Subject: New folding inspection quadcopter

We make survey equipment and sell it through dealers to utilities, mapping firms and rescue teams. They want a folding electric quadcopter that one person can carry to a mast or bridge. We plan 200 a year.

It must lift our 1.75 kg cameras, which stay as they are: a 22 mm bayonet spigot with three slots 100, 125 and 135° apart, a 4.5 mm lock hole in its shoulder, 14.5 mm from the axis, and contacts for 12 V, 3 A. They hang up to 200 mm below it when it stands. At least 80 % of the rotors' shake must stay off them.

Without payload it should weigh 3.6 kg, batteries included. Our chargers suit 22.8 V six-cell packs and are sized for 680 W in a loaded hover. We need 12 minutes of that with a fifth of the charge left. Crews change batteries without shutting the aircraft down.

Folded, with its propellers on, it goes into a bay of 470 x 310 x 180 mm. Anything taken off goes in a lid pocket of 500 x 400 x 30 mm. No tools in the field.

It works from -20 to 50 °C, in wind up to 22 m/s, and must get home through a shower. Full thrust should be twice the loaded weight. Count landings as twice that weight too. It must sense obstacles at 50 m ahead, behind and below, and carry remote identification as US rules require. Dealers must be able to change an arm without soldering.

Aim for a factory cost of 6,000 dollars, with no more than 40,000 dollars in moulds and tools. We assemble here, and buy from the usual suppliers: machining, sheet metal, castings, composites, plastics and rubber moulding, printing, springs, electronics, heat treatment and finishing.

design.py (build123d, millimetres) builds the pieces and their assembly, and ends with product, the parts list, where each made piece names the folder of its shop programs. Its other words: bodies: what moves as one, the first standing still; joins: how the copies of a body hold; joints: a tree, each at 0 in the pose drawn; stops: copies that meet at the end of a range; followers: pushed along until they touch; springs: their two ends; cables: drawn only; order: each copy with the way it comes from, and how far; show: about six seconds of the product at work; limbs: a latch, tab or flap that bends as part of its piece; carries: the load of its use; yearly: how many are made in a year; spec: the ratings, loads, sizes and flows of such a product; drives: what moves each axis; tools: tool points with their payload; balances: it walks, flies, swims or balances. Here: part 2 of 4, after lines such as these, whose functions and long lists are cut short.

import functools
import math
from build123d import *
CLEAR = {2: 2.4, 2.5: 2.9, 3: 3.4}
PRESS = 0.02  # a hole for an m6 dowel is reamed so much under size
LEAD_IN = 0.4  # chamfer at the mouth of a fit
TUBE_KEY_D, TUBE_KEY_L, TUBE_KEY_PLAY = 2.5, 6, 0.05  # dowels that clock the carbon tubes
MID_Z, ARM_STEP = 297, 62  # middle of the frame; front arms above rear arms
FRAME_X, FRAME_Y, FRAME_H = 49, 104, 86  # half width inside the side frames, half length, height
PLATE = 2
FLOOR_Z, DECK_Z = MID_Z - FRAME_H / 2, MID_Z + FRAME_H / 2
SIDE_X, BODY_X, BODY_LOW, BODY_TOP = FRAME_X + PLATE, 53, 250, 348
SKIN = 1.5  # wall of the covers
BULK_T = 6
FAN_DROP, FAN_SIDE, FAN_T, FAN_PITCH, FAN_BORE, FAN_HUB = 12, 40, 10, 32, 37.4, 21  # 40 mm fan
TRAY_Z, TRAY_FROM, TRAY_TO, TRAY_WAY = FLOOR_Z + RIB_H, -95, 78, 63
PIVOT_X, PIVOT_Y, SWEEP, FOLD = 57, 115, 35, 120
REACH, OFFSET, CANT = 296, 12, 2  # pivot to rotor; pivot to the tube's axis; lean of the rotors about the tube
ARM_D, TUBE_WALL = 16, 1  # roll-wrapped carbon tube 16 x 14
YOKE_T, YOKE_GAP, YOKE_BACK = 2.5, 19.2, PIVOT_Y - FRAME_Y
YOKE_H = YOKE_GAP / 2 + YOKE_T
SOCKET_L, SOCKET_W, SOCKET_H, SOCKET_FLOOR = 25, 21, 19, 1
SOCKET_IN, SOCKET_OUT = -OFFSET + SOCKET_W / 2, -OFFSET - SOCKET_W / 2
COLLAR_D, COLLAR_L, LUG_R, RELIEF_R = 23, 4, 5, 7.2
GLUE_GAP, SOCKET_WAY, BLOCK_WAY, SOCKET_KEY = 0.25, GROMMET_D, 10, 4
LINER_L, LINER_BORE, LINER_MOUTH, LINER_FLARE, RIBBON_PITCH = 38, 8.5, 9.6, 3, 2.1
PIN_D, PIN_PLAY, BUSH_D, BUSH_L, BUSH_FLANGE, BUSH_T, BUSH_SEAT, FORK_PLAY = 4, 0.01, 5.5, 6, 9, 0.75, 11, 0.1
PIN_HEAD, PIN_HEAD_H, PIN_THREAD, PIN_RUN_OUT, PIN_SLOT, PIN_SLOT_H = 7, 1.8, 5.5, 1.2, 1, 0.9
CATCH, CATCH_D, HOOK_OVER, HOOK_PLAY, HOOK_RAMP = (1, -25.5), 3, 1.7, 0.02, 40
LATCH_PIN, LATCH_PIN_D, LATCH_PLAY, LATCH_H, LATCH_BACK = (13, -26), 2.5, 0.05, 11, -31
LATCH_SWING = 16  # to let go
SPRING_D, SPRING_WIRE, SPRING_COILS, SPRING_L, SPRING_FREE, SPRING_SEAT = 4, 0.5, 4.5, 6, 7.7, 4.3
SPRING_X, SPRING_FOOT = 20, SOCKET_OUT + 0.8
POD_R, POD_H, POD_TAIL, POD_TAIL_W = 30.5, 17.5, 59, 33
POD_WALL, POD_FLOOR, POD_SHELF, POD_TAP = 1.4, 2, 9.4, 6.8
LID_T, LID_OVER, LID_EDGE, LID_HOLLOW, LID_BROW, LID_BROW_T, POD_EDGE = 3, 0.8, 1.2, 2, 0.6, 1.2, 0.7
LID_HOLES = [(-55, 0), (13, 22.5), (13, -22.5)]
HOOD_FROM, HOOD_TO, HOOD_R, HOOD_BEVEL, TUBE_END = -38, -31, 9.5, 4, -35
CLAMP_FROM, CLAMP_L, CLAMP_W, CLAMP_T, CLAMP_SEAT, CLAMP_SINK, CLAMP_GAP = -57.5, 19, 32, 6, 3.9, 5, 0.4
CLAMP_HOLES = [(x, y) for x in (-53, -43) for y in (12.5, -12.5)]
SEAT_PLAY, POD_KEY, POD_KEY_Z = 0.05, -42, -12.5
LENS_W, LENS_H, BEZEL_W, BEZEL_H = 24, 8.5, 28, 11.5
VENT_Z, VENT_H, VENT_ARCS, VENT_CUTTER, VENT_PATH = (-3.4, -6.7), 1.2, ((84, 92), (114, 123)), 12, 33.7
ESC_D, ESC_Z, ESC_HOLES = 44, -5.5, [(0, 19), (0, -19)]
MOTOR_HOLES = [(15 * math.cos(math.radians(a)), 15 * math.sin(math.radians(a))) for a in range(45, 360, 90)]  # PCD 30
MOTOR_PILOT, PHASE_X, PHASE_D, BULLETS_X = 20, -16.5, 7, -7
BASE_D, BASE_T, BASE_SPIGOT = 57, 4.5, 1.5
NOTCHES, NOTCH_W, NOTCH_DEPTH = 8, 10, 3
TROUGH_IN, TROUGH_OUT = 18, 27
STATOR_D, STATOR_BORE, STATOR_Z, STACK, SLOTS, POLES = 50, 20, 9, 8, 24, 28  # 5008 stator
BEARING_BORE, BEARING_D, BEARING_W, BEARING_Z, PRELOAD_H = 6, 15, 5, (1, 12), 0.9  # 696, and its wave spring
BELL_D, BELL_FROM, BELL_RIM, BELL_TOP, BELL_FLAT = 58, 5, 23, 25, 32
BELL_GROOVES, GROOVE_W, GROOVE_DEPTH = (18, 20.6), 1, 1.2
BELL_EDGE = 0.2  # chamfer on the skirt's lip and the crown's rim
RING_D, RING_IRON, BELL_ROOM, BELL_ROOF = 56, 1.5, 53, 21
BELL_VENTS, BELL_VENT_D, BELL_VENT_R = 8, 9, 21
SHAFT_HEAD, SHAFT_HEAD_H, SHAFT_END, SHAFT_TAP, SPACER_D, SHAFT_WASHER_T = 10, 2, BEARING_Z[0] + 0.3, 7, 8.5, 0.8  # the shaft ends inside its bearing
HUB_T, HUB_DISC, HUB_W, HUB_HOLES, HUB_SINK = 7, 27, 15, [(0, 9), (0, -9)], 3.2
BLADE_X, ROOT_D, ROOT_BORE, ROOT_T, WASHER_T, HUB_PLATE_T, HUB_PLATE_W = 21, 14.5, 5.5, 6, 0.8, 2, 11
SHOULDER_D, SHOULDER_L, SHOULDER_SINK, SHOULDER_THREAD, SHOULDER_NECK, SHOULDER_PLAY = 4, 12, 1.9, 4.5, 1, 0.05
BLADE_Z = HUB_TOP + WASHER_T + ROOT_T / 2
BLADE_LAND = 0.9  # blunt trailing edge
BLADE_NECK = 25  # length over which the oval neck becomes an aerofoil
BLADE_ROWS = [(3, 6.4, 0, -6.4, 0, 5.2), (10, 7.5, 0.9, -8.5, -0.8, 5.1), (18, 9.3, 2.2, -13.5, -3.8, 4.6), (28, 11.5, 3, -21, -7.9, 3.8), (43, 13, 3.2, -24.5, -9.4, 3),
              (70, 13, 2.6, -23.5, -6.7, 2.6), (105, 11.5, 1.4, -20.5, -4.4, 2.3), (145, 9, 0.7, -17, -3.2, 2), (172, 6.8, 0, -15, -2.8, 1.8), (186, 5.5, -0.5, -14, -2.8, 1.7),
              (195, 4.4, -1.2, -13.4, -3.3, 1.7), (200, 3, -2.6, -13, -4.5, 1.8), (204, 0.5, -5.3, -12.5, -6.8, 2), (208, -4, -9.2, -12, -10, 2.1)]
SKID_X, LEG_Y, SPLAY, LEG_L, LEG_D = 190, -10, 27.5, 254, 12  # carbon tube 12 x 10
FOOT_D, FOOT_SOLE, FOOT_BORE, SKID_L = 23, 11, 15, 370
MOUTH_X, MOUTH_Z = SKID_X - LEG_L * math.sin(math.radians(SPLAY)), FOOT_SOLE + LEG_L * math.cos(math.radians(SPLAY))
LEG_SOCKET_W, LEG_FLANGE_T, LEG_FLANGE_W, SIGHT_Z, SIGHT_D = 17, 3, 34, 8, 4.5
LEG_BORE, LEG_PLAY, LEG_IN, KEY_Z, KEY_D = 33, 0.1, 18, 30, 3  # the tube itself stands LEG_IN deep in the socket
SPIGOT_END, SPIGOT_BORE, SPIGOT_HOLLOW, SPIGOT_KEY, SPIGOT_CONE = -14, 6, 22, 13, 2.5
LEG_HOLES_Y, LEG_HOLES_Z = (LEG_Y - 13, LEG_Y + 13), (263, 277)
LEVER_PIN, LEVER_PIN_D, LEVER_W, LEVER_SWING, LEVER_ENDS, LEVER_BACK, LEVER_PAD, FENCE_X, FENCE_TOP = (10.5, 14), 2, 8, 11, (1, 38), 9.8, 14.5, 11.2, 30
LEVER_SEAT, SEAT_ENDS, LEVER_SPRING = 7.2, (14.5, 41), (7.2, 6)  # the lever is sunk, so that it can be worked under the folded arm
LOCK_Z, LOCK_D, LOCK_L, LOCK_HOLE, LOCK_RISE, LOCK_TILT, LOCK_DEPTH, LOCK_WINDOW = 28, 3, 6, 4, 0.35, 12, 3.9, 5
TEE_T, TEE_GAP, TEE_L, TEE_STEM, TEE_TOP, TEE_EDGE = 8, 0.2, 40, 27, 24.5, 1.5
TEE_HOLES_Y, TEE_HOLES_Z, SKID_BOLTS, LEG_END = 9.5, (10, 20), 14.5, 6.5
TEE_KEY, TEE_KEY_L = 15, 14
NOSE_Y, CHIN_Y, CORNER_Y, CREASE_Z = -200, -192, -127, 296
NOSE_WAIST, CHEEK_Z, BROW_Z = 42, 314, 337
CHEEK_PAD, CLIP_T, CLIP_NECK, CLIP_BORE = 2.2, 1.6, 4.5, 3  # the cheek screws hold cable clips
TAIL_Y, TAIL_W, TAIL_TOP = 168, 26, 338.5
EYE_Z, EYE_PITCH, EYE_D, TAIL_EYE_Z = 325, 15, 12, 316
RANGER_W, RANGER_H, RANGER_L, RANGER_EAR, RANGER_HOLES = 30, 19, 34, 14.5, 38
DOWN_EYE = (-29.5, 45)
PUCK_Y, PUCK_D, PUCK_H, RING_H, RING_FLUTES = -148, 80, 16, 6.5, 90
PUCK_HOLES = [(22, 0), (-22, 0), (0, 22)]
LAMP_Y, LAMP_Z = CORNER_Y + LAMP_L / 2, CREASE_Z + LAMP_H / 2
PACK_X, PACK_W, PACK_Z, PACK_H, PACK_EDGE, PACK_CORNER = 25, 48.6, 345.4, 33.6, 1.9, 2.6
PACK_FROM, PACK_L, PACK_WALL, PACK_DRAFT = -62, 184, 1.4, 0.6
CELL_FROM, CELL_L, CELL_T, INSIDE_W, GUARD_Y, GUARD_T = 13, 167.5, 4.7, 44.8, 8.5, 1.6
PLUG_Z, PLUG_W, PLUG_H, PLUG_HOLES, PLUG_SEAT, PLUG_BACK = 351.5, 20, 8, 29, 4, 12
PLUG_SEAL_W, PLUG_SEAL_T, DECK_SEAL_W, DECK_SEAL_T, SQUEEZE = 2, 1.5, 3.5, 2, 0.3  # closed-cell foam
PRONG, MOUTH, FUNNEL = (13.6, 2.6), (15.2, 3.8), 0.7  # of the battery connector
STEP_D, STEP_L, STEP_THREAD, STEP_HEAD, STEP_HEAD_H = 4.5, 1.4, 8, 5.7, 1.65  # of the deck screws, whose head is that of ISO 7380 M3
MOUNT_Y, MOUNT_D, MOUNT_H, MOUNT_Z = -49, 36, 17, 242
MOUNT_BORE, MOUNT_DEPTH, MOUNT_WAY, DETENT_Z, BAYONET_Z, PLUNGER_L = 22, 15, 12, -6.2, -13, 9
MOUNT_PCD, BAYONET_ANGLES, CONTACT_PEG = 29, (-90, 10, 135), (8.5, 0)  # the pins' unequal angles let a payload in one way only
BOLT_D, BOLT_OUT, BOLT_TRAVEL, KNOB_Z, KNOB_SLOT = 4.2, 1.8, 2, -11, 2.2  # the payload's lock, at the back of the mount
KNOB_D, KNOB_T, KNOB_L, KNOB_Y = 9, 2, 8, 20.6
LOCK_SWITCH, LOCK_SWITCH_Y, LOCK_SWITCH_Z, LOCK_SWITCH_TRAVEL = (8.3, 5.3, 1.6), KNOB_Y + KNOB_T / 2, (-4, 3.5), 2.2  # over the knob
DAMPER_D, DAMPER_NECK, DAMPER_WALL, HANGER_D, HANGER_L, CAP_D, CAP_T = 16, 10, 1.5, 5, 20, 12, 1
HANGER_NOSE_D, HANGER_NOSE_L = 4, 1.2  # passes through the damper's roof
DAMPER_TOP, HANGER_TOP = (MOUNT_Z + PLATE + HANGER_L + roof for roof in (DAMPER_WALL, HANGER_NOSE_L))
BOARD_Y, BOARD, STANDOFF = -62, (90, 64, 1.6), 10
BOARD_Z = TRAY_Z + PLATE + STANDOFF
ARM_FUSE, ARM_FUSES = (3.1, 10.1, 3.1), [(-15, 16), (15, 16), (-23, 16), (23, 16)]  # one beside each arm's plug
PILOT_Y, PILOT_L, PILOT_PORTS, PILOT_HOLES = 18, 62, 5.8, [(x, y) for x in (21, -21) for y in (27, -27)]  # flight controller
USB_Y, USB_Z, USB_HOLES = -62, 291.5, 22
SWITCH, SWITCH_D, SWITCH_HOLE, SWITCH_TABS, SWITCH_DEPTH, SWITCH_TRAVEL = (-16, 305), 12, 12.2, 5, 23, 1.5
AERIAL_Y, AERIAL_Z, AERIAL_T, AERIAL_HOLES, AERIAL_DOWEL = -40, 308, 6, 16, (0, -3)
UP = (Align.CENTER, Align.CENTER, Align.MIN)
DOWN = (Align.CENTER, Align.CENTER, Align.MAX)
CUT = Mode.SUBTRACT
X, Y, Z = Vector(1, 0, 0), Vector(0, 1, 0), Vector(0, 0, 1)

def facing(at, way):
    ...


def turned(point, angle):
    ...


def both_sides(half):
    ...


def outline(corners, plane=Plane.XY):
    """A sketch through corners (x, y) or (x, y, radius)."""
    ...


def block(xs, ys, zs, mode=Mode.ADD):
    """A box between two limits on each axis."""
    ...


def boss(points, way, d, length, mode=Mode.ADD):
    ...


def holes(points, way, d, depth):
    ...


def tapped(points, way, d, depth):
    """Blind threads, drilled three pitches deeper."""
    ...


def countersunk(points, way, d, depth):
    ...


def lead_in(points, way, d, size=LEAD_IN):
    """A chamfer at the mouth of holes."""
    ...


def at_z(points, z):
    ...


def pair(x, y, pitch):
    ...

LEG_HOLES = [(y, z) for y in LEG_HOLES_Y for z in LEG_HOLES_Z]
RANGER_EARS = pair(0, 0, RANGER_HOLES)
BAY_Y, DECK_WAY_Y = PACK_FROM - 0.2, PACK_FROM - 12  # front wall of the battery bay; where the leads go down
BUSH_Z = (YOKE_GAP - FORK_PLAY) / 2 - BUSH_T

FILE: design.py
def make_arm_socket():
    x, y = LATCH_PIN
    with BuildPart() as socket:
        with BuildSketch() as plan:
            with Locations((SOCKET_L / 2, -OFFSET)):
                Rectangle(SOCKET_L, SOCKET_W)
            Circle(LUG_R)
            with Locations((x, y + 1.5)):
                SlotCenterToCenter(3, 6, rotation=90)
            with Locations((x, SOCKET_OUT)):
                Rectangle(6, 3)
            fillet([v for v in plan.vertices() if v.Y > -LUG_R - 1 and v.X < LUG_R + 1 and min(abs(v.X), abs(v.Y - SOCKET_IN)) < 0.01], 2.1)
        extrude(amount=SOCKET_H / 2, both=True)
        block((SOCKET_L - COLLAR_L, SOCKET_L), (SOCKET_OUT, SOCKET_IN), (-SOCKET_H, SOCKET_H), CUT)
        with BuildSketch(Plane.YZ.offset(SOCKET_L)):
            with Locations((-OFFSET, 0)):
                Circle(COLLAR_D / 2)
                Rectangle(SOCKET_W, COLLAR_D, mode=Mode.INTERSECT)
        extrude(amount=-COLLAR_L)
        block((0, SOCKET_L), (SOCKET_OUT - 10, SOCKET_OUT), (-LATCH_H / 2 - 0.1, LATCH_H / 2 + 0.1), CUT)
        holes([(SOCKET_L, -OFFSET, 0)], -X, ARM_D + GLUE_GAP, SOCKET_L - SOCKET_FLOOR)
        lead_in([(SOCKET_L, -OFFSET, 0)], -X, ARM_D + GLUE_GAP)
        holes([(-1, -OFFSET, 0)], X, SOCKET_WAY, SOCKET_L)
        holes([(SOCKET_KEY, SOCKET_OUT, 0)], Y, TUBE_KEY_D - PRESS, SOCKET_W / 2)
        holes([(0, 0, -SOCKET_H / 2)], Z, BUSH_D, SOCKET_H)
        for s in (1, -1):
            holes([(0, 0, s * BUSH_Z)], s * Z, BUSH_SEAT, BUSH_T)
            lead_in([(0, 0, s * BUSH_Z)], -s * Z, BUSH_D)
            bevel = [(LEAD_IN, s * SOCKET_H / 2), (0, s * (SOCKET_H / 2 - LEAD_IN)), (-LEAD_IN, s * SOCKET_H / 2)]  # leads into the fork
            extrude(outline(bevel, Plane.XZ), amount=-SOCKET_OUT, dir=-Y, mode=CUT)
        holes([(x, y, -SOCKET_H / 2)], Z, LATCH_PIN_D - PRESS, SOCKET_H)
        holes([(SPRING_X, SPRING_FOOT, 0)], -Y, SPRING_SEAT, 2)
    return socket.part


def on_lever(pivot, angle, x, y, *radius):
    """Where a point of a lever lies at rest, that lies at x, y when the lever is turned by the angle."""
    dx, dy = turned((x - pivot[0], y - pivot[1]), -angle)
    return (pivot[0] + dx, pivot[1] + dy, *radius)


LATCH_PAD = on_lever(LATCH_PIN, LATCH_SWING, SOCKET_L, SOCKET_OUT)[1]


def make_arm_latch():
    """Its hook is an arc about its own pivot, so that no load on the arm can lift it, and the spring drops it to full depth, onto the socket. A thumb on the ribbed pad lifts it.
    The stop screw is set until the hook just drops, and locked: 0.6 either way takes up 0.8 at the catch pin, which is the scatter of block, plates and socket, and wear."""
    (x, y), pin_x = CATCH, LATCH_PIN[0]
    radius = math.dist(LATCH_PIN, CATCH) + CATCH_D / 2 + HOOK_PLAY
    tip, throat, nose, heel = y + HOOK_OVER, y - CATCH_D / 2 - 1.2, y - 2.8, x + 5
    crest = pin_x - radius - 0.8
    front = crest - (tip - nose) / math.tan(math.radians(HOOK_RAMP))
    corners = [(crest, tip), (heel, tip), (heel, SOCKET_OUT), (heel + 2.5, SOCKET_OUT), (pin_x + 1.5, SOCKET_OUT - 1.3, 2), (pin_x + 4, LATCH_PAD, 2),
               (SOCKET_L + 1.5, LATCH_PAD, 0.8), (SOCKET_L + 1.5, LATCH_BACK, 1.5), (front, LATCH_BACK, 1), (front, nose)]
    with BuildSketch() as gap:
        with Locations(LATCH_PIN):
            Circle(radius)
        add(outline([(front, throat), (heel, throat), (heel, SOCKET_OUT), (front, SOCKET_OUT)]), mode=Mode.INTERSECT)
        fillet(gap.vertices().group_by(Axis.Y)[0], 1.5)
    with BuildPart() as latch:
        extrude(outline(corners), amount=LATCH_H / 2, both=True)
        extrude(gap.sketch, amount=LATCH_H / 2, both=True, mode=CUT)
        holes([(rib, LATCH_BACK - 1, -LATCH_H / 2) for rib in (18, 20.8, 23.6)], Z, 3.2, LATCH_H)
        holes([(*LATCH_PIN, -LATCH_H / 2)], Z, LATCH_PIN_D + LATCH_PLAY, LATCH_H)
        holes([(SPRING_X, SPRING_FOOT - SPRING_L, 0)], Y, SPRING_SEAT, SPRING_L)
    return latch.part


def make_hinge_pin():
    grip = 2 * YOKE_H
    with BuildPart() as pin:
        Cylinder(PIN_HEAD / 2, PIN_HEAD_H, align=UP)
        chamfer(pin.edges().group_by(Axis.Z)[-1], 0.4)
        Cylinder((PIN_D - PIN_PLAY) / 2, grip - PIN_RUN_OUT, align=DOWN)
        Cylinder(1.5, grip + PIN_THREAD, align=DOWN)
        chamfer(pin.edges().group_by(Axis.Z)[0], 0.4)
        block((-PIN_HEAD, PIN_HEAD), (-PIN_SLOT / 2, PIN_SLOT / 2), (PIN_HEAD_H - PIN_SLOT_H, PIN_HEAD_H), CUT)
    return pin.part


def make_latch_spring():
    return sleeve(SPRING_D, SPRING_D - 2 * SPRING_WIRE, SPRING_L)


# ================================================================ Pods
def pod_plan(grow=0, z=0):
    with BuildSketch(Plane.XY.offset(z)) as plan:
        Circle(POD_R + grow)
        with Locations((-(POD_TAIL + grow) / 2, 0)):
            RectangleRounded(POD_TAIL + grow, POD_TAIL_W + 2 * grow, max(3 + grow, 2.5))
        fillet([v for v in plan.vertices() if -POD_R - 2 < v.X < -10], 8 - grow)
    return plan.sketch


def pod_room(z, tail=POD_TAIL - POD_WALL):
    """The hollow that pod and lid share, clear of the lid's screws."""
    with BuildSketch(Plane.XY.offset(z)) as room:
        Circle(POD_R - POD_WALL)
        with Locations((-tail / 2, 0)):
            RectangleRounded(tail, POD_TAIL_W - 2 * POD_WALL, 3.5)
        with Locations(*LID_HOLES):
            Circle(3.8, mode=CUT)
        fillet([v for v in room.vertices() if any(math.dist((v.X, v.Y), hole) < 3.81 for hole in LID_HOLES) and abs(v.Y) > 1], 3.2)
    return room.sketch


def make_pod():
    with BuildPart() as pod:
        extrude(pod_plan(), amount=-POD_H)
        chamfer(pod.edges().group_by(Axis.Z)[-1], POD_EDGE)
        with BuildSketch(Plane.XY.offset(-POD_H)):
            Circle(POD_R + LID_OVER)
            with Locations((POD_R, 0)):
                Rectangle(POD_R, BEZEL_W, mode=Mode.INTERSECT)
        extrude(amount=BEZEL_H)
        extrude(outline(both_sides([(HOOD_R, 0), (HOOD_R, HOOD_R - HOOD_BEVEL), (HOOD_R - HOOD_BEVEL, HOOD_R)]), Plane.YZ.offset(HOOD_FROM)), amount=HOOD_TO - HOOD_FROM, dir=X)
        holes([(TUBE_END, 0, 0)], -X, ARM_D + SEAT_PLAY, POD_TAIL)
        extrude(pod_room(-POD_FLOOR, -HOOD_FROM), amount=-POD_H, mode=CUT)
        extrude(pod_room(-POD_SHELF), amount=-POD_H, mode=CUT)
        block((POD_R / 2 + 8, POD_R + 2), (-LENS_W / 2, LENS_W / 2), (-POD_H, LENS_H - POD_H), CUT)
        with BuildSketch(*[Plane.XY.offset(z - VENT_H / 2) for z in VENT_Z]):
            for first, last in VENT_ARCS:
                for s in (1, -1):
                    SlotArc(Edge.make_three_point_arc(*[turned((VENT_PATH, 0), s * a) for a in (first, (first + last) / 2, last)]), VENT_CUTTER)
        extrude(amount=VENT_H, mode=CUT)
        boss(at_z(ESC_HOLES, -POD_FLOOR), -Z, 5, -ESC_Z - POD_FLOOR)
        holes(at_z(ESC_HOLES, 0), -Z, 2, -ESC_Z)
        boss([(POD_KEY, 0, -POD_SHELF)], -Z, 2 * TUBE_KEY_D + 0.5, -POD_KEY_Z - POD_SHELF)
        holes([(POD_KEY, 0, 0)], -Z, TUBE_KEY_D - PRESS, -POD_KEY_Z)
        holes([(0, 0, 0)], -Z, MOTOR_PILOT, POD_FLOOR)
        holes([(PHASE_X, 0, 0)], -Z, PHASE_D, POD_FLOOR)
        holes(at_z(MOTOR_HOLES, 0), -Z, CLEAR[3], POD_FLOOR)
        tapped(at_z(CLAMP_HOLES, 0), -Z, 2.5, POD_TAP)
        tapped(at_z(LID_HOLES, -POD_H), Z, 2.5, POD_TAP)
    return pod.part


def make_pod_lid():
    """Its inner face is z = 0; the outside is at -z."""
    with BuildPart() as lid:
        extrude(pod_plan(LID_OVER), amount=-LID_T)
        chamfer(lid.edges().group_by(Axis.Z)[0], LID_EDGE)
        with BuildSketch():  # the brow over the lens
            Circle(POD_R + LID_OVER + LID_BROW)
            with Locations((POD_R, 0)):
                Rectangle(POD_R, BEZEL_W, mode=Mode.INTERSECT)
        extrude(amount=-LID_BROW_T)
        extrude(pod_room(0), amount=-LID_HOLLOW, mode=CUT)
        countersunk(at_z(LID_HOLES, -LID_T), Z, 2.5, LID_T)
    return lid.part


def make_pod_lens():
    with BuildPart() as lens:
        with BuildSketch():
            Circle(POD_R + LID_OVER)
            Circle(POD_R - POD_WALL, mode=CUT)
            with Locations((POD_R, 0)):
                Rectangle(POD_R, LENS_W - 0.2, mode=Mode.INTERSECT)
        extrude(amount=LENS_H - 0.05)
    return lens.part


def make_tube_clamp():
    """In the pod's frame. The gap under its flanges lets the screws squeeze the tube."""
    with BuildPart() as clamp:
        with BuildSketch(Plane.YZ.offset(CLAMP_FROM)) as section:
            Circle(HOOD_R)
            with Locations((0, CLAMP_GAP + CLAMP_T / 2)):
                Rectangle(CLAMP_W, CLAMP_T)
            with Locations((0, CLAMP_GAP - HOOD_R)):
                Rectangle(CLAMP_W, 2 * HOOD_R, mode=CUT)
            Circle(ARM_D / 2, mode=CUT)
            fillet([v for v in section.vertices() if v.Y > CLAMP_T and abs(v.X) < HOOD_R], 2)
        extrude(amount=CLAMP_L)
        holes(at_z(CLAMP_HOLES, 0), Z, CLEAR[2.5], HOOD_R)
        holes(at_z(CLAMP_HOLES, CLAMP_SEAT), Z, CLAMP_SINK, HOOD_R)
    return clamp.part


# ================================================================ Motors
def base_profile():
    """The upper bearing lies on its shoulder. The lower one slides in its seat, where a wave spring preloads the pair until their retaining compound has set."""
    top, low, high = STATOR_Z + STACK, BEARING_Z[0] + BEARING_W + PRELOAD_H, BEARING_Z[1]
    bore, seat, pilot = BEARING_D / 2 + 0.01, STATOR_BORE / 2 - 0.02, MOTOR_PILOT / 2 - 0.03
    return [(bore + 0.3, -BASE_SPIGOT), (pilot - 0.3, -BASE_SPIGOT), (pilot, 0.3 - BASE_SPIGOT), (pilot, 0), (BASE_D / 2, 0), (BASE_D / 2, BASE_T), (seat + 1, BASE_T), (seat + 1, STATOR_Z), (seat, STATOR_Z),
            (seat, top - 0.4), (seat - 0.4, top), (bore + 0.3, top), (bore, top - 0.3), (bore, high), (bore - 1, high), (bore - 1, low), (bore, low), (bore, 0.3 - BASE_SPIGOT)]


def make_motor_base():
    with BuildPart() as base:
        revolve(outline(base_profile(), Plane.XZ), Axis.Z)
        with BuildSketch(Plane.XY.offset(BASE_T)):
            Circle(TROUGH_OUT)
            Circle(TROUGH_IN, mode=CUT)
            with PolarLocations(BASE_D / 2, NOTCHES, 180 / NOTCHES):
                Rectangle(NOTCH_W, NOTCH_W)
        extrude(amount=-NOTCH_DEPTH, mode=CUT)
        holes(at_z(MOTOR_HOLES, 0), Z, 3, BASE_T)
        holes([(PHASE_X, 0, 0)], Z, PHASE_D, BASE_T)
    return base.part


def bell_profile():
    r, seat = BELL_D / 2, STATOR_Z + STACK
    return [(BEARING_BORE / 2, BELL_ROOF), (BELL_ROOM / 2, BELL_ROOF), (BELL_ROOM / 2, seat), (RING_D / 2, seat), (RING_D / 2, BELL_FROM + LEAD_IN), (RING_D / 2 + LEAD_IN, BELL_FROM),
            (r - BELL_EDGE, BELL_FROM), (r, BELL_FROM + BELL_EDGE), (r, BELL_RIM - BELL_EDGE), (r - BELL_EDGE, BELL_RIM), (BELL_FLAT / 2, BELL_TOP), (BEARING_BORE / 2, BELL_TOP)]


def make_motor_bell():
    """With shaft and magnet ring it is balanced to G6.3, by epoxy putty under the roof."""
    r = BELL_D / 2
    with BuildPart() as bell:
        revolve(outline(bell_profile(), Plane.XZ), Axis.Z)
        with BuildSketch(*[Plane.XY.offset(z) for z in BELL_GROOVES]):
            Circle(r)
            Circle(r - GROOVE_DEPTH, mode=CUT)
        extrude(amount=GROOVE_W, mode=CUT)
        with Locations((0, 0, BELL_ROOF)):
            with PolarLocations(BELL_VENT_R, BELL_VENTS):
                Cylinder(BELL_VENT_D / 2, BELL_TOP, align=UP, mode=CUT)
        holes(at_z(HUB_HOLES, BELL_ROOF), Z, 3, BELL_TOP)
        lead_in([(0, 0, BELL_TOP)], -Z, BEARING_BORE)
    return bell.part


def shaft_profile():
    journal, seat, head, top = BEARING_BORE / 2 - 0.005, BEARING_BORE / 2 + 0.015, SHAFT_HEAD / 2 - 0.02, BELL_TOP + SHAFT_HEAD_H
    return [(0, SHAFT_END), (journal - 0.3, SHAFT_END), (journal, SHAFT_END + 0.3), (journal, BELL_ROOF), (seat, BELL_ROOF + 0.3), (seat, BELL_TOP), (head, BELL_TOP), (head, top), (0, top)]


def make_motor_shaft():
    with BuildPart() as shaft:
        revolve(outline(shaft_profile(), Plane.XZ), Axis.Z)
        tapped([(0, 0, SHAFT_END)], Z, 3, SHAFT_TAP)
    return shaft.part


def make_motor_spacer():
    """Between the bell and the upper bearing's inner ring.."""
    return sleeve(SPACER_D, BEARING_BORE + 0.1, BELL_ROOF - STATOR_Z - STACK)


def make_bearing_spacer():
    """Between the two inner rings, so that the end screw clamps the whole stack.."""
    return sleeve(SPACER_D, BEARING_BORE + 0.1, BEARING_Z[1] - BEARING_Z[0] - BEARING_W)

# ================================================================ Propellers
BLADE_PIVOTS = pair(0, 0, 2 * BLADE_X)


def make_propeller_hub():
    """The blade screws' shoulders are sunk in it, so that their threads are not bent."""
    with BuildPart() as hub:
        with BuildSketch() as plan:
            Circle(HUB_DISC / 2)
            SlotCenterToCenter(2 * BLADE_X, HUB_W)
            fillet([v for v in plan.vertices() if HUB_W / 2 < abs(v.X) < HUB_DISC / 2 - 0.1], 3.5)
        extrude(amount=HUB_T)
        holes([(0, 0, 0)], Z, SHAFT_HEAD, HUB_T)
        lead_in([(0, 0, 0)], Z, SHAFT_HEAD)
        holes(at_z(HUB_HOLES, 0), Z, CLEAR[3], HUB_T)
        holes(at_z(HUB_HOLES, HUB_T), -Z, 6, HUB_SINK)
        holes(at_z(BLADE_PIVOTS, 0), Z, 3, HUB_T)
        holes(at_z(BLADE_PIVOTS, HUB_T), -Z, SHOULDER_D, SHOULDER_SINK)
    return hub.part


def make_hub_plate():
    """Ties the two blade screws together against the blades' pull."""
    with BuildPart() as plate:
        with BuildSketch():
            SlotCenterToCenter(2 * BLADE_X, HUB_PLATE_W)
        extrude(amount=HUB_PLATE_T)
        holes(at_z(BLADE_PIVOTS, 0), Z, SHOULDER_D + SHOULDER_PLAY, HUB_PLATE_T)
    return plate.part


def blade_skin(row, side):
    """One side of a section, from the leading edge to the trailing edge."""
    x, y0, z0, y1, z1, thick = row
    foil = min((x - BLADE_ROWS[0][0]) / BLADE_NECK, 1)
    camber = 0.035 * (y0 - y1) * foil
    points = []
    for s in ((k / 10) ** 2 for k in range(11)):
        fullness = 1.25 * foil + (0.85 + 1.15 * s) * (1 - foil)
        half = s ** 0.5 * (fullness * (thick - 0.6 * BLADE_LAND) * (1 - s) + BLADE_LAND / 2)
        points.append((x, y0 + (y1 - y0) * s, z0 + (z1 - z0) * s + 4 * camber * s * (1 - s) + side * half))
    return Edge.make_spline(points, parameters=list(range(11)))


@functools.cache
def blade_foil():
    skins = [(blade_skin(row, 1), blade_skin(row, -1)) for row in BLADE_ROWS]
    return Solid.make_loft([Wire([back, Edge.make_line(back @ 1, face @ 1), face]) for back, face in skins])


def make_blade_ccw():
    """The neck bears 42 MPa at full thrust and 20 in a loaded hover. Blades are paired within 0.03 g, and each propeller is trimmed on a balancer."""
    with BuildPart() as blade:
        add(blade_foil())
        Cylinder(ROOT_D / 2, ROOT_T, rotation=(0, 0, 150))
        Cylinder(ROOT_BORE / 2, ROOT_T, mode=CUT)
    return blade.part


def make_blade_cw():
    with BuildPart() as blade:
        mirror(make_blade_ccw(), Plane.XZ)
    return blade.part


# ================================================================ Legs
def on_leg(x, z):
    """From the body's x and z to a leg's."""
    return turned((x - MOUTH_X, z - MOUTH_Z), -SPLAY)


def wall_z(x):
    """Where a line along the leg, x out from its axis, meets the side frame."""
    return (MOUTH_X - SIDE_X + x * math.cos(math.radians(SPLAY))) / math.sin(math.radians(SPLAY))


def leg_flange_holes():
    return [(x, y - LEG_Y, z) for y, height in LEG_HOLES for x, z in [on_leg(SIDE_X + LEG_FLANGE_T, height)]]


WALL_WAY = Vector(-math.cos(math.radians(SPLAY)), 0, math.sin(math.radians(SPLAY)))
LOCK_WAY = Vector(math.cos(math.radians(LOCK_TILT)), 0, math.sin(math.radians(LOCK_TILT)))  # leans less than the pin's arc, so that it still hooks
LOCK_HOLES = [(turned(tuple(Vector(LEG_D / 2, 0, LOCK_Z + LOCK_RISE) + LOCK_WAY), a), turned(tuple(-LOCK_WAY), a)) for a in (0, 180)]  # the leg goes in either way round


def make_leg_socket():
    w, (pin_x, pin_z) = LEG_SOCKET_W / 2, LEVER_PIN
    low, high = LEG_HOLES_Z[0] - 4.5, LEG_HOLES_Z[1] + 4.5
    top = wall_z(w) - 8
    with BuildPart() as socket:
        extrude(outline([(-w, 0), (w, 0), (w, top), on_leg(SIDE_X, MOUTH_Z + top * math.cos(math.radians(SPLAY)) + w * math.sin(math.radians(SPLAY))), (-w, wall_z(-w))], Plane.XZ), amount=w, both=True)
        extrude(outline([on_leg(x, z) for x, z in ((SIDE_X, low), (SIDE_X + LEG_FLANGE_T, low), (SIDE_X + LEG_FLANGE_T, high), (SIDE_X, high))], Plane.XZ), amount=LEG_FLANGE_W / 2, both=True)
        extrude(outline([(w, pin_z - 6), (pin_x + 2, pin_z - 2), (pin_x + 2, pin_z + 2), (FENCE_X, pin_z + 6), (FENCE_X, FENCE_TOP), (w, FENCE_TOP + 3)], Plane.XZ), amount=w, both=True)
        block((w, 2 * w), (-LEVER_W / 2 - 0.1, LEVER_W / 2 + 0.1), (0, top), CUT)
        with BuildSketch(Plane.YZ.offset(LEVER_SEAT)):
            with Locations((0, sum(SEAT_ENDS) / 2)):
                RectangleRounded(LEVER_W + 0.2, SEAT_ENDS[1] - SEAT_ENDS[0], 3)
        extrude(amount=w, mode=CUT)
        holes([(0, 0, 0)], Z, LEG_D + LEG_PLAY, LEG_BORE)
        lead_in([(0, 0, 0)], Z, LEG_D + LEG_PLAY, 0.6)
        holes([(0, -w, SIGHT_Z)], Y, SIGHT_D, 2 * w)
        holes([(w, 0, LOCK_Z + LOCK_RISE)], -X, LOCK_WINDOW, w)
        holes([(LEVER_SPRING[0], 0, LEVER_SPRING[1])], X, SPRING_SEAT, w)
        holes([(pin_x, -w, pin_z)], Y, LEVER_PIN_D, 2 * w)
        holes([(0, -w, KEY_Z)], Y, KEY_D - PRESS, 2 * w)
        holes(leg_flange_holes(), WALL_WAY, CLEAR[3], LEG_FLANGE_T)
    return socket.part


def make_leg_lever():
    """The lock pin lies above the pivot, so that a pull on the leg draws it in; a thumb on the lower end lifts it out."""
    face, (pin_x, pin_z), (low, high) = LEG_SOCKET_W / 2, LEVER_PIN, LEVER_ENDS
    pressed = [on_lever(LEVER_PIN, -LEVER_SWING, *point) for point in ((face + 0.2, pin_z - 2), (face, low + 2), (face, low))]
    corners = [(LEVER_SEAT, high), (LEVER_SEAT, pin_z + 6), (face + 0.2, pin_z + 3, 3), (face + 0.2, pin_z), *pressed, (LEVER_PAD, pressed[-1][1], 1.5), (LEVER_PAD, pin_z - 5, 3),
               (pin_x + 2.3, pin_z - 2, 3), (pin_x + 2.3, pin_z + 2.5, 3), (LEVER_BACK, pin_z + 8, 3), (LEVER_BACK, high, 1)]
    with BuildPart() as lever:
        extrude(outline(corners, Plane.XZ), amount=LEVER_W / 2, both=True)
        holes([(pin_x, -LEVER_W / 2, pin_z)], Y, LEVER_PIN_D + 0.15, LEVER_W)
        holes([(LEVER_BACK, 0, LOCK_Z)], -X, LOCK_D - PRESS, LOCK_L)  # the pin is pressed flush with the back, which sets how far it stands out
        holes([(LEVER_SPRING[0] + SPRING_L, 0, LEVER_SPRING[1])], -X, SPRING_SEAT, SPRING_L)
    return lever.part


def spigot_profile():
    r, plug = LEG_D / 2, LEG_D / 2 - TUBE_WALL - GLUE_GAP / 2
    return [(0, SPIGOT_END), (plug - 0.5, SPIGOT_END), (plug, SPIGOT_END + 0.5), (plug, LEG_IN), (r, LEG_IN), (r, LEG_BORE - SPIGOT_CONE), (r - SPIGOT_CONE, LEG_BORE), (0, LEG_BORE)]


def make_leg_spigot():
    """Bonded into the leg, which it backs through the socket's mouth. Its cone lifts the lock pin, and its slot straddles the key pin.."""
    with BuildPart() as spigot:
        revolve(outline(spigot_profile(), Plane.XZ), Axis.Z)
        block((-KEY_D / 2 - 0.05, KEY_D / 2 + 0.05), (-LEG_D, LEG_D), (KEY_Z - 2, LEG_BORE), CUT)
        for point, inward in LOCK_HOLES:
            holes([point], inward, LOCK_HOLE, LOCK_DEPTH)
        holes([(LEG_D / 2 - 0.2, 0, SPIGOT_KEY)], -X, TUBE_KEY_D - PRESS, TUBE_KEY_L)
        holes([(0, 0, SPIGOT_END)], Z, SPIGOT_BORE, SPIGOT_HOLLOW)
    return spigot.part


def make_tee_half():
    """Lies on its parting face, x along the skid and y up the leg. One side is drilled and the other tapped, so two of it make a tee; two bolts go through the skid."""
    corners = both_sides([(TEE_L / 2, -TEE_T, 2), (TEE_L / 2, TEE_T, 2), (TEE_STEM / 2, TEE_T, 3.2), (TEE_STEM / 2, TEE_TOP, 2)])
    with BuildPart() as tee:
        extrude(outline(corners, Plane.XY.offset(TEE_GAP)), amount=TEE_T - TEE_GAP, dir=Z)
        chamfer(tee.edges().group_by(Axis.Z)[-1], TEE_EDGE)
        holes([(-TEE_L / 2, 0, 0)], X, LEG_D, TEE_L)
        holes([(0, 0, 0)], Y, LEG_D, TEE_TOP)
        holes([(TEE_HOLES_Y, y, 0) for y in TEE_HOLES_Z], Z, CLEAR[2.5], TEE_T)
        holes([(-TEE_HOLES_Y, y, 0) for y in TEE_HOLES_Z], Z, 2.5, TEE_T)
        holes(at_z(pair(0, 0, 2 * SKID_BOLTS), 0), Z, CLEAR[2.5], TEE_T)
        holes([(0, TEE_KEY, 0)], Z, TUBE_KEY_D + TUBE_KEY_PLAY, TEE_KEY_L / 2 + 0.15)
    return tee.part


def make_foot():
    """A rubber ball with its sole at +x; the skid comes in from +z."""
    with BuildPart() as foot:
        Sphere(FOOT_D / 2)
        holes([(0, 0, FOOT_D / 2)], -Z, LEG_D, FOOT_BORE)
        block((-FOOT_D, FOOT_D), (-FOOT_D, FOOT_D), (FOOT_D / 2 - 2.5, FOOT_D), CUT)
        block((FOOT_SOLE, FOOT_D), (-FOOT_D, FOOT_D), (-FOOT_D, FOOT_D), CUT)
    return foot.part


# ================================================================ Bought parts
def sleeve(outside, bore, length):
    with BuildPart() as part:
        Cylinder(outside / 2, length, align=UP)
        Cylinder(bore / 2, length, align=UP, mode=CUT)
    return part.part


ARM_TUBE_L, LEG_TUBE_L = REACH + TUBE_END - SOCKET_FLOOR, LEG_L - LEG_END + LEG_IN


def arm_tube(lean):
    """Along x from the socket's floor. Its root is slotted through one wall only, so the socket's key lets it in one way round.
    The pod's key enters either slot at the tip, for a left or a right arm; both lean the rotor the right way."""
    width = TUBE_KEY_D + TUBE_KEY_PLAY
    with BuildPart() as tube:
        boss([(0, 0, 0)], X, ARM_D, ARM_TUBE_L)
        chamfer(tube.edges().filter_by(GeomType.CIRCLE), LEAD_IN)
        holes([(0, 0, 0)], X, ARM_D - 2 * TUBE_WALL, ARM_TUBE_L)
        with BuildSketch(Plane.XZ):
            SlotCenterToCenter(2 * (SOCKET_KEY - SOCKET_FLOOR) + 1, width)
        extrude(amount=ARM_D, mode=CUT)
        for angle in (lean, 180 - lean):
            with BuildSketch(Plane.XY.rotated((angle, 0, 0))):
                with Locations((ARM_TUBE_L, 0)):
                    SlotCenterToCenter(2 * (TUBE_END - POD_KEY) + 1, width)
            extrude(amount=-ARM_D, mode=CUT)
    return tube.part


def make_front_arm_tube():
    return arm_tube(CANT)


def make_rear_arm_tube():
    """A notch at its tip tells it from a front one."""
    with BuildPart() as tube:
        add(arm_tube(-CANT))
        holes([(ARM_TUBE_L, 0, 0)], -Y, 4, ARM_D)
    return tube.part


def make_leg_tube():
    """In the leg's frame. Its two cross holes lie in one plane, and set the skid's line."""
    with BuildPart() as tube:
        with Locations((0, 0, LEG_END - LEG_L)):
            add(sleeve(LEG_D, LEG_D - 2 * TUBE_WALL, LEG_TUBE_L))
        holes([(-LEG_D, 0, z) for z in (SPIGOT_KEY, TEE_KEY - LEG_L)], X, TUBE_KEY_D + TUBE_KEY_PLAY, 2 * LEG_D)
    return tube.part


def make_skid_tube():
    with BuildPart() as tube:
        with Locations(facing((-SKID_L / 2, 0, 0), X)):
            add(sleeve(LEG_D, LEG_D - 2 * TUBE_WALL, SKID_L))
        holes(at_z(pair(0, 0, 2 * SKID_BOLTS), -LEG_D), Z, CLEAR[2.5], 2 * LEG_D)
    return tube.part


@functools.cache
def make_screw(standard, d, length):
    """ISO4762 cap, ISO7380 button, ISO10642 countersunk, or TAPPING pan head."""
    head, high, key = {"ISO4762": {2: (3.8, 2, 1.5), 2.5: (4.5, 2.5, 2), 3: (5.5, 3, 2.5)}, "ISO7380": {2.5: (4.7, 1.4, 1.5), 3: (5.7, 1.65, 2)},
                       "ISO10642": {2.5: (5.6, 0, 1.5), 3: (6.72, 0, 2)}, "TAPPING": {2.2: (4.2, 1.8, 1.5)}}[standard][d]
    r, tip = head / 2, 0.12 * d
    crown = {"ISO4762": [(r, 0), (r, high - 0.25), (r - 0.25, high)], "ISO7380": [(r, 0), (r, 0.25), (0.8 * r, 0.65 * high), (0.45 * r, high)],
             "ISO10642": [(r, 0)], "TAPPING": [(r, 0), (r, 1), (0.66 * r, high)]}[standard]
    neck = d / 2 - r if standard == "ISO10642" else 0
    with BuildPart() as screw:
        revolve(outline([(0, -length), (d / 2 - tip, -length), (d / 2, tip - length), (d / 2, neck), *crown, (0, high)], Plane.XZ), Axis.Z)
        with BuildSketch(Plane.XY.offset(high)):
            RegularPolygon(key / 2, 6, major_radius=False)
        extrude(amount=-0.4 * d, mode=CUT)
    return screw.part


def make_set_screw(d, length):
    with BuildPart() as screw:
        Cylinder(d / 2, length, align=DOWN)
        chamfer(screw.edges().sort_by(Axis.Z)[0], 0.12 * d)
        with BuildSketch():
            RegularPolygon(d / 4, 6, major_radius=False)
        extrude(amount=-0.65 * d, mode=CUT)
    return screw.part


def make_nut(d, flats, high, collar=0):
    with BuildPart() as nut:
        with BuildSketch():
            RegularPolygon(flats / 2, 6, major_radius=False)
        extrude(amount=high)
        if collar:
            Cylinder(0.46 * flats, high + collar, align=UP)
        Cylinder(d / 2, high + collar, align=UP, mode=CUT)
    return nut.part


def make_dowel(d, length):
    with BuildPart() as pin:
        Cylinder(d / 2, length, align=UP)
        chamfer(pin.edges().filter_by(GeomType.CIRCLE), 0.1 * d)
    return pin.part


def make_spring_pin(d, length):
    with BuildPart() as pin:
        Cylinder(d / 2, length, align=DOWN)
        chamfer(pin.edges().filter_by(GeomType.CIRCLE), 0.45, 0.2)
        Cylinder(d / 2 - 0.4, length, align=DOWN, mode=CUT)
        block((-0.12, 0.12), (-d, 0), (-length, 0), CUT)
    return pin.part


def make_hinge_bush():
    """Its flange is the hinge's thrust washer."""
    with BuildPart() as bush:
        Cylinder(BUSH_FLANGE / 2, BUSH_T, align=UP)
        chamfer(bush.edges().sort_by(Axis.Z)[-1], 0.3)
        Cylinder(BUSH_D / 2, BUSH_L - BUSH_T, align=DOWN)
        Cylinder(PIN_D / 2 + 0.02, 2 * BUSH_L, mode=CUT)
    return bush.part


def make_cable_liner():
    """Runs from the bay through block and bulkhead; both mouths are flared."""
    r, bore, mouth = BLOCK_WAY / 2 - 0.025, LINER_BORE / 2, LINER_MOUTH / 2
    with BuildPart() as liner:
        revolve(outline([(r, 0), (r, LINER_L), (mouth, LINER_L), (bore, LINER_L - LINER_FLARE, 10), (bore, LINER_FLARE, 10), (mouth, 0)], Plane.XZ), Axis.Z)
    return liner.part


def make_edging(width, length, radius):
    """Keeps leads off a plate's cut edge. Its lips are left off."""
    with BuildPart() as edging:
        with BuildSketch():
            RectangleRounded(width - 0.05, length - 0.05, radius)
            RectangleRounded(width - 2, length - 2, radius - 1, mode=CUT)
        extrude(amount=PLATE)
    return edging.part


def make_insert():
    with BuildPart() as insert:
        Cylinder(1.75, 4, align=DOWN)
        Cylinder(1.25, 4, align=DOWN, mode=CUT)
    return insert.part


def make_shoulder_screw():
    r, tip, neck, top = SHOULDER_D / 2 - 0.01, -SHOULDER_THREAD, -SHOULDER_NECK, SHOULDER_L + 1.6
    with BuildPart() as screw:
        revolve(outline([(0, tip), (1.2, tip), (1.5, tip + 0.3), (1.5, neck), (1.1, neck), (1.1, 0), (r, 0), (r, SHOULDER_L), (4.5, SHOULDER_L), (4.5, top - 0.4), (4.1, top), (0, top)], Plane.XZ), Axis.Z)
        with BuildSketch(Plane.XY.offset(top)):
            RegularPolygon(1, 6, major_radius=False)
        extrude(amount=-1.5, mode=CUT)
    return screw.part


def make_stepped_screw():
    """Its shoulder clamps the deck to a bulkhead; its head only keeps an ear of the top cover down."""
    r, head, tip, top = STEP_D / 2, STEP_HEAD / 2, -STEP_THREAD, STEP_L + STEP_HEAD_H
    crown = [(head, STEP_L), (head, STEP_L + 0.25), (0.8 * head, STEP_L + 0.65 * STEP_HEAD_H), (0.45 * head, top)]
    with BuildPart() as screw:
        revolve(outline([(0, tip), (1.2, tip), (1.5, tip + 0.3), (1.5, 0), (r, 0), (r, STEP_L), *crown, (0, top)], Plane.XZ), Axis.Z)
        with BuildSketch(Plane.XY.offset(top)):
            RegularPolygon(1, 6, major_radius=False)
        extrude(amount=-STEP_HEAD_H, mode=CUT)
    return screw.part


def make_outer_ring():
    with BuildPart() as ring:
        Cylinder(BEARING_D / 2, BEARING_W, align=UP)
        Cylinder(4.55, BEARING_W, align=UP, mode=CUT)
        holes([(0, 0, 0), (0, 0, BEARING_W - 0.3)], Z, 12.6, 0.3)
    return ring.part


def make_stator():
    with BuildPart() as stator:
        with BuildSketch():
            Circle(STATOR_D / 2)
            Circle(STATOR_D / 2 - 1.2, mode=CUT)
            with PolarLocations(STATOR_D / 2, SLOTS, 180 / SLOTS):
                Rectangle(4, 1.5, mode=CUT)
            with PolarLocations(STATOR_D / 2 - 6, SLOTS):
                Rectangle(11, 2)
            Circle(15)
            Circle(STATOR_BORE / 2, mode=CUT)
        extrude(amount=STACK)
    return stator.part


def make_winding():
    """The coils round the stator's teeth, with their star ring."""
    with BuildPart() as winding:
        with BuildSketch(Plane.YZ.offset(15.4)):
            with Locations((0, STACK / 2)):
                RectangleRounded(3.8, STACK + 3.2, 1.2)
                Rectangle(2, STACK, mode=CUT)
        coil = extrude(amount=8, mode=Mode.PRIVATE)
        with PolarLocations(0, SLOTS):
            add(coil)
        with BuildSketch(Plane.XY.offset(-1.4)):
            Circle(17.5)
            Circle(14, mode=CUT)
        extrude(amount=1.1)
    return winding.part


def make_magnet_ring():
    with BuildPart() as ring:
        with BuildSketch():
            Circle(RING_D / 2 - 0.02)
            Circle(RING_D / 2 - RING_IRON, mode=CUT)
            with PolarLocations(STATOR_D / 2 + 1.3, POLES):
                Rectangle(2, 4.6)
        extrude(amount=STACK)
    return ring.part


def make_speed_controller():
    """Its transistors face the pod's floor (+z); capacitors and the lamp are on the other side."""
    with BuildPart() as esc:
        Cylinder(ESC_D / 2, 1.6, align=DOWN)
        holes(at_z(ESC_HOLES, 0), -Z, 2.2, 1.6)
        with Locations((14, 0, 0)):
            with GridLocations(6.5, 5.2, 2, 3):
                Box(5.5, 4.4, -ESC_Z - POD_FLOOR, align=UP)  # with their thermal pads
        boss([(2, 10, -5.5), (2, -10, -5.5)], X, 8, 13)
        block((3, 10), (-3.5, 3.5), (-2.6, -1.6))
        block((18, 21), (-3, 3), (-6.5, -1.6))
        block((BULLETS_X, BULLETS_X + 5), (-11, 11), (-12, -1.6))  # bullet sockets for the arm's leads and the phases
        with BuildSketch():
            with Locations((-ESC_D / 2, 0)):
                SlotCenterToCenter(ESC_D + 2 * PHASE_X, PHASE_D + 1)
        extrude(amount=-1.6, mode=CUT)
    return esc.part


def make_ranger():
    """Looks along +z from its front face."""
    with BuildPart() as ranger:
        with BuildSketch():
            RectangleRounded(RANGER_W, RANGER_H, 2)
        extrude(amount=-RANGER_L)
        with BuildSketch(Plane.XY.offset(-RANGER_EAR)):
            SlotCenterToCenter(RANGER_HOLES, 6)
        extrude(amount=-2)
        holes(at_z(RANGER_EARS, -RANGER_EAR), -Z, CLEAR[2], 2)
        holes([(EYE_PITCH / 2, 0, 0), (-EYE_PITCH / 2, 0, 0)], -Z, EYE_D, 2)
    return ranger.part


def make_ranger_lens():
    with BuildPart() as lens:
        with BuildSketch(Plane.XZ):
            with BuildLine():
                Polyline((EYE_D / 2, 0), (EYE_D / 2, -2), (0, -2), (0, 1.2))
                TangentArc((0, 1.2), (EYE_D / 2, 0), tangent=(1, 0))
            make_face()
        revolve(axis=Axis.Z)
    return lens.part


def make_puck():
    """The satellite receiver; the light ring lies round its waist."""
    r, waist = PUCK_D / 2, PUCK_D / 2 - 5
    with BuildPart() as puck:
        revolve(outline([(0, 0), (waist, 0), (waist, RING_H), (r - 0.3, RING_H), (r - 0.8, PUCK_H - 3, 1), (r - 5, PUCK_H - 0.6, 6), (0, PUCK_H)], Plane.XZ), Axis.Z)
        holes(at_z(PUCK_HOLES, 0), Z, 2.5, 6)
    return puck.part


def make_light_ring():
    with BuildPart() as ring:
        revolve(outline([(PUCK_D / 2 - 5, 0), (PUCK_D / 2 - 0.8, 0), (PUCK_D / 2, 2), (PUCK_D / 2, RING_H), (PUCK_D / 2 - 5, RING_H)], Plane.XZ), Axis.Z)
        with BuildSketch():
            with PolarLocations(PUCK_D / 2 + 0.4, RING_FLUTES):
                Circle(0.9)
        extrude(amount=RING_H, mode=CUT)
    return ring.part


def make_flight_controller():
    with BuildPart() as pilot:
        with BuildSketch():
            RectangleRounded(52, PILOT_L, 2)
        extrude(amount=10)
        with BuildSketch(Plane.XY.offset(10)):
            RectangleRounded(38, 38, 3)
        extrude(amount=22)
        holes(at_z(PILOT_HOLES, 0), Z, 2.5, 6)
        with Locations((0, 0, 6)):
            with GridLocations(PILOT_PORTS, PILOT_L, 8, 2):
                Box(4.8, 2, 3.5, mode=CUT)  # keyed sockets
    return pilot.part


def make_unit(width, length, height, threads=()):
    """A small module in a plain case."""
    with BuildPart() as unit:
        with BuildSketch():
            RectangleRounded(width, length, 2)
        extrude(amount=height)
        if threads:
            holes(at_z(threads, 0), Z, 2.5, 6)
    return unit.part


def make_fan_frame():
    with BuildPart() as frame:
        with BuildSketch():
            RectangleRounded(FAN_SIDE, FAN_SIDE, 3.4)
            Circle(FAN_BORE / 2, mode=CUT)
            with GridLocations(FAN_PITCH, FAN_PITCH, 2, 2):
                Circle(1.75, mode=CUT)
        extrude(amount=FAN_T)
        with BuildSketch():
            Circle(FAN_HUB / 2)
            with PolarLocations(14.5, 3, -90):
                Rectangle(10, 3.8)
        extrude(amount=2)
    return frame.part


def make_fan_rotor():
    with BuildPart() as rotor:
        with BuildSketch(Plane((FAN_HUB / 2 - 2, 0, 6), (0, 0.8, 0.6), X)):
            Rectangle(9, 0.8)
        vane = extrude(amount=9, mode=Mode.PRIVATE)
        boss([(0, 0, 2.4)], Z, FAN_HUB, FAN_T - 2.9)
        with PolarLocations(0, 7):
            add(vane)
    return rotor.part


def make_cell_pack():
    """Six pouch cells in a taped stack."""
    with BuildPart() as pack:
        for k in range(6):
            with BuildSketch(Plane.XZ):
                with Locations((0, CELL_T * (k + 0.5))):
                    RectangleRounded(INSIDE_W, CELL_T, 1.2)
            extrude(amount=-CELL_L)
    return pack.part


def make_protection_board():
    """Stands behind the case's front wall, with the receptacle in its notch. In the battery's frame."""
    z = PLUG_Z - PACK_Z
    with BuildPart() as board:
        block((-22, 22), (GUARD_Y, GUARD_Y + GUARD_T), (PACK_WALL, PACK_H - PACK_WALL - 0.5))
        block((-PLUG_W / 2 + 1, PLUG_W / 2 - 1), (0.2, GUARD_Y), (z - 3, z + 3))
        block((-MOUTH[0] / 2, MOUTH[0] / 2), (0.2, 7), (z - MOUTH[1] / 2, z + MOUTH[1] / 2), CUT)
        chamfer(board.faces().sort_by(Axis.Y)[0].inner_wires()[0].edges(), FUNNEL)
        block((-18, 18), (GUARD_Y - 5, GUARD_Y), (14, 24))  # switches and gauge
    return board.part


def make_battery_socket():
    """Its blades point along +y from the seat of its flange."""
    with BuildPart() as socket:
        block((-PLUG_W / 2, PLUG_W / 2), (-PLUG_BACK, PLUG_SEAT), (-PLUG_H / 2, PLUG_H / 2))
        block((-PLUG_HOLES / 2 - 3, PLUG_HOLES / 2 + 3), (0, 2), (-PLUG_H / 2 - PLUG_SEAL_W, PLUG_H / 2 + PLUG_SEAL_W))
        block((-PRONG[0] / 2, PRONG[0] / 2), (PLUG_SEAT, 10.5), (-PRONG[1] / 2, PRONG[1] / 2))
        chamfer(socket.faces().sort_by(Axis.Y)[-1].edges(), FUNNEL)
        holes([(PLUG_HOLES / 2, 0, 0), (-PLUG_HOLES / 2, 0, 0)], Y, CLEAR[2], 2)
    return socket.part


def make_plug(width, depth, height):
    """An XT plug in its socket; the cut corners key it."""
    w, d = width / 2, depth / 2
    with BuildPart() as plug:
        extrude(outline([(-w, -d), (w - d / 2, -d), (w, -d / 2), (w, d / 2), (w - d / 2, d), (-w, d)]), amount=height)
    return plug.part


def make_arm_fuse():
    with BuildPart() as fuse:
        Box(*ARM_FUSE, align=UP)
    return fuse.part


def make_damper():
    """A hollow ball that stands on the belly, buttoned through it; its roof carries a hanger."""
    r, neck, top, wall = DAMPER_D / 2, DAMPER_NECK / 2, DAMPER_TOP - FLOOR_Z, DAMPER_WALL
    outside = [(neck, -PLATE - 3.5), (neck + 0.8, -PLATE - 2), (neck + 0.8, -PLATE), (neck, -PLATE), (neck, 0), (r - 2, 0), (r + 0.5, top / 2, 8), (r - 2, top)]
    inside = [(HANGER_NOSE_D / 2, top), (HANGER_NOSE_D / 2, top - wall), (r - 2 - wall / 2, top - wall), (r + 0.5 - wall, top / 2, 8 - wall), (neck - 1, 0), (neck - 1, -PLATE - 3.5)]
    with BuildPart() as damper:
        revolve(outline(outside + inside, Plane.XZ), Axis.Z)
    return damper.part


def make_damper_hanger():
    """The washer is screwed tight on its nose, and so only nips the damper's roof.."""
    with BuildPart() as hanger:
        Cylinder(HANGER_D / 2, HANGER_L, align=UP)
        boss([(0, 0, HANGER_L)], Z, HANGER_NOSE_D, HANGER_NOSE_L)
        holes([(0, 0, 0)], Z, 3, HANGER_L + HANGER_NOSE_L)
    return hanger.part


def make_release_knob():
    with BuildPart() as knob:
        with BuildSketch():
            Circle(KNOB_D / 2)
            with PolarLocations(KNOB_D / 2 + 0.1, 18):
                Circle(0.4, mode=CUT)
        extrude(amount=KNOB_T)
        Cylinder(1, KNOB_L, align=DOWN)
    return knob.part


def make_lock_switch():
    """Stands in the payload plate, with its flange under it. Its contact opens once the knob has lifted the plunger by 0.5."""
    low, high = LOCK_SWITCH_Z
    with BuildPart() as switch:
        with BuildSketch(Plane.XY.offset(low)):
            RectangleRounded(*LOCK_SWITCH)
        extrude(amount=high - low)
        with BuildSketch():
            RectangleRounded(LOCK_SWITCH[0] + 5, *LOCK_SWITCH[1:])
        extrude(amount=-1)
        holes([(0, 0, low)], Z, 2.5, 1.2 + LOCK_SWITCH_TRAVEL)
    return switch.part


def make_switch_plunger():
    tip = KNOB_Z + KNOB_D / 2
    with BuildPart() as plunger:
        boss([(0, 0, tip)], Z, 2.4, LOCK_SWITCH_Z[0] + 1 - tip)
        fillet(plunger.edges().sort_by(Axis.Z)[0], 0.3)
    return plunger.part


def clip_eye(bore):
    """The middle of a clip's loop."""
    return Vector(0, -CLIP_NECK - bore / 2, -(bore + CLIP_T) / 2)


def make_cable_clip(bore):
    """Hangs from its screw toward -y, on a wall at z = 0."""
    eye = clip_eye(bore)
    with BuildPart() as clip:
        block((-3, 3), (eye.Y, 3), (-CLIP_T, 0))
        boss([eye - 3 * X], X, bore + CLIP_T, 6)
        holes([eye - 3 * X], X, bore, 6)
        holes([(0, 0, 0)], -Z, CLEAR[2.5], CLIP_T)
    return clip.part


def make_ball_plunger():
    with BuildPart() as plunger:
        Cylinder(2, PLUNGER_L, align=DOWN)
        with Locations((0, 0, 0.45 - PLUNGER_L)):
            Sphere(1.25)
        block((-0.3, 0.3), (-2, 2), (-0.7, 0), CUT)
    return plunger.part


def make_contact_block():
    with BuildPart() as contacts:
        Cylinder(MOUNT_BORE / 2 - 0.05, 2.5, align=DOWN)
        with PolarLocations(6.5, 12):
            Cylinder(0.75, 4, align=DOWN)
        boss([(*CONTACT_PEG, 0)], Z, 2, 1.8)
    return contacts.part


def make_usb_socket():
    """USB-C panel socket; its mouth is 8.4 x 2.6."""
    with BuildPart() as socket:
        with BuildSketch():
            SlotCenterToCenter(USB_HOLES, 8)
        extrude(amount=-7)
        with BuildSketch():
            SlotOverall(12.6, 6.6)
        extrude(amount=PLATE)
        with BuildSketch(Plane.XY.offset(PLATE)):
            SlotOverall(8.4, 2.6)
        extrude(amount=-6.5, mode=CUT)
        holes([(USB_HOLES / 2, 0, 0), (-USB_HOLES / 2, 0, 0)], -Z, 2.5, 6)
    return socket.part


def make_switch_body():
    with BuildPart() as body:
        Cylinder(SWITCH_D / 2 + 1, 1.5, align=UP)
        chamfer(body.edges().sort_by(Axis.Z)[-1], 0.8)
        Cylinder(SWITCH_D / 2, 12, align=DOWN)
        Cylinder(SWITCH_D / 2 - 1, SWITCH_DEPTH - 5, align=DOWN)
        with GridLocations(SWITCH_TABS, 0, 2, 1):
            Box(0.5, 2.2, SWITCH_DEPTH, align=DOWN)
        holes([(0, 0, -1.1 - SWITCH_TRAVEL)], Z, 9.2, 5)
    return body.part


def make_switch_button():
    with BuildPart() as button:
        boss([(0, 0, -1)], Z, 9, 2.8)
        fillet(button.edges().sort_by(Axis.Z)[-1], 0.25)
    return button.part


def make_switch_nut():
    with BuildPart() as nut:
        with BuildSketch(Plane.XY.offset(-PLATE)):
            RegularPolygon(SWITCH_D / 2 + 1, 6, major_radius=False)
            Circle(SWITCH_D / 2 + 0.04, mode=CUT)
        extrude(amount=-3)
    return nut.part

def make_usb_cap():
    with BuildPart() as cap:
        extrude(outline([(-3, 0), (6, 0), (5, 4), (1, 8), (-2, 12), (-2.8, 11.4), (-1, 7), (-3, 5)], Plane.YZ), amount=6.5, both=True)
        with BuildSketch():
            SlotOverall(8.4, 2.6)
        extrude(amount=-5)
    return cap.part


# ================================================================ Where everything goes
def frame(origin, x, z):
    return Location(Plane(origin, x_dir=x, z_dir=z))


def spot(place, x=0, y=0, z=0):
    return (place * Pos(x, y, z)).position


def way(place, direction):
    return spot(place, *direction) - place.position


def on(places, points, direction=Z):
    """Copies at the same points of several frames."""
    return [place * facing(point, direction) for place in places for point in points]


HERE = Location()
CORNERS = ["front left", "front right", "rear left", "rear right"]
SIGNS = [(-1, -1), (1, -1), (-1, 1), (1, 1)]
SIDES = ["left", "right"]
BLADE_LINES = [-25, 31, 41, -38]
ANTICLOCKWISE = [True, False, False, True]

PIVOTS = [Pos(sx * PIVOT_X, sy * PIVOT_Y, MID_Z - sy * ARM_STEP / 2) for sx, sy in SIGNS]
HINGES = [pivot * frame((0, 0, 0), sx * X, -sx * sy * Z) for pivot, (sx, sy) in zip(PIVOTS, SIGNS)]
ARMS = [hinge * Rot(0, 0, -SWEEP) for hinge in HINGES]
PODS = [arm * Pos(REACH, -OFFSET, 0) * Rot(90 * (1 + sx) + CANT * sx * sy, 0, 0) for arm, (sx, sy) in zip(ARMS, SIGNS)]
HUB_ANGLES = [sy * (line + sx * sy * -SWEEP) for line, (sx, sy) in zip(BLADE_LINES, SIGNS)]
ROTORS = [pod * Rot(0, 0, angle) for pod, angle in zip(PODS, HUB_ANGLES)]
ROOTS = [rotor * Rot(0, 0, half) * Pos(BLADE_X, 0, 0) for rotor in ROTORS for half in (0, 180)]
BLADES = [root * Pos(0, 0, BLADE_Z) * Rot(180 * (k < 4), 0, 0) for k, root in enumerate(ROOTS)]
BULKHEADS = [frame((0, s * (FRAME_Y - BULK_T), MID_Z), X, s * Y) for s in (-1, 1)]
YOKES = [frame((0, s * PIVOT_Y, MID_Z - s * ARM_STEP / 2), s * -t * X, t * Z) * Pos(0, 0, YOKE_GAP / 2) for s in (-1, 1) for t in (-1, 1)]
WALLS = [frame((x, 0, 0), Y, X) for x in (-SIDE_X, FRAME_X)]
LEGS = [Rot(0, 0, angle) * Pos(MOUTH_X, math.cos(math.radians(angle)) * LEG_Y, MOUTH_Z) * Rot(0, -SPLAY, 0) for angle in (180, 0)]
TEES = [leg * frame((0, 0, -LEG_L), s * Y, s * X) for leg in LEGS for s in (1, -1)]
FEET = [frame(spot(leg, 0, s * (SKID_L / 2 + FOOT_D / 2 - FOOT_BORE), -LEG_L), -Z, way(leg, -s * Y)) for leg in LEGS for s in (1, -1)]
PACKS = [Pos(s * PACK_X, PACK_FROM, PACK_Z) for s in (-1, 1)]
PACK_SOCKETS = [Pos(s * PACK_X, BAY_Y - PLUG_SEAT, PLUG_Z) for s in (-1, 1)]
RANGERS = [frame((0, NOSE_Y + SKIN, EYE_Z), X, -Y), frame((0, TAIL_Y - SKIN, TAIL_EYE_Z), X, Y), frame((*DOWN_EYE, FLOOR_Z - RANGER_EAR), Y, -Z)]
LAMPS = [frame((s * NOSE_WAIST, LAMP_Y, LAMP_Z), s * Y, s * X) for s in (-1, 1)]
FAN = BULKHEADS[1] * Pos(0, -FAN_DROP, BULK_T + FAN_T) * Rot(0, 180, 0)
PUCK, MOUNT, POWER = Pos(0, PUCK_Y, BODY_TOP), Pos(0, MOUNT_Y, MOUNT_Z), Pos(0, BOARD_Y, BOARD_Z)
AUTOPILOT = Pos(0, PILOT_Y, TRAY_Z + PLATE)
USB, AERIAL = frame((FRAME_X, USB_Y, USB_Z), Y, X), frame((-SIDE_X, AERIAL_Y, AERIAL_Z), -Y, -X)
BUTTON = frame((SIDE_X, *SWITCH), Y, X)
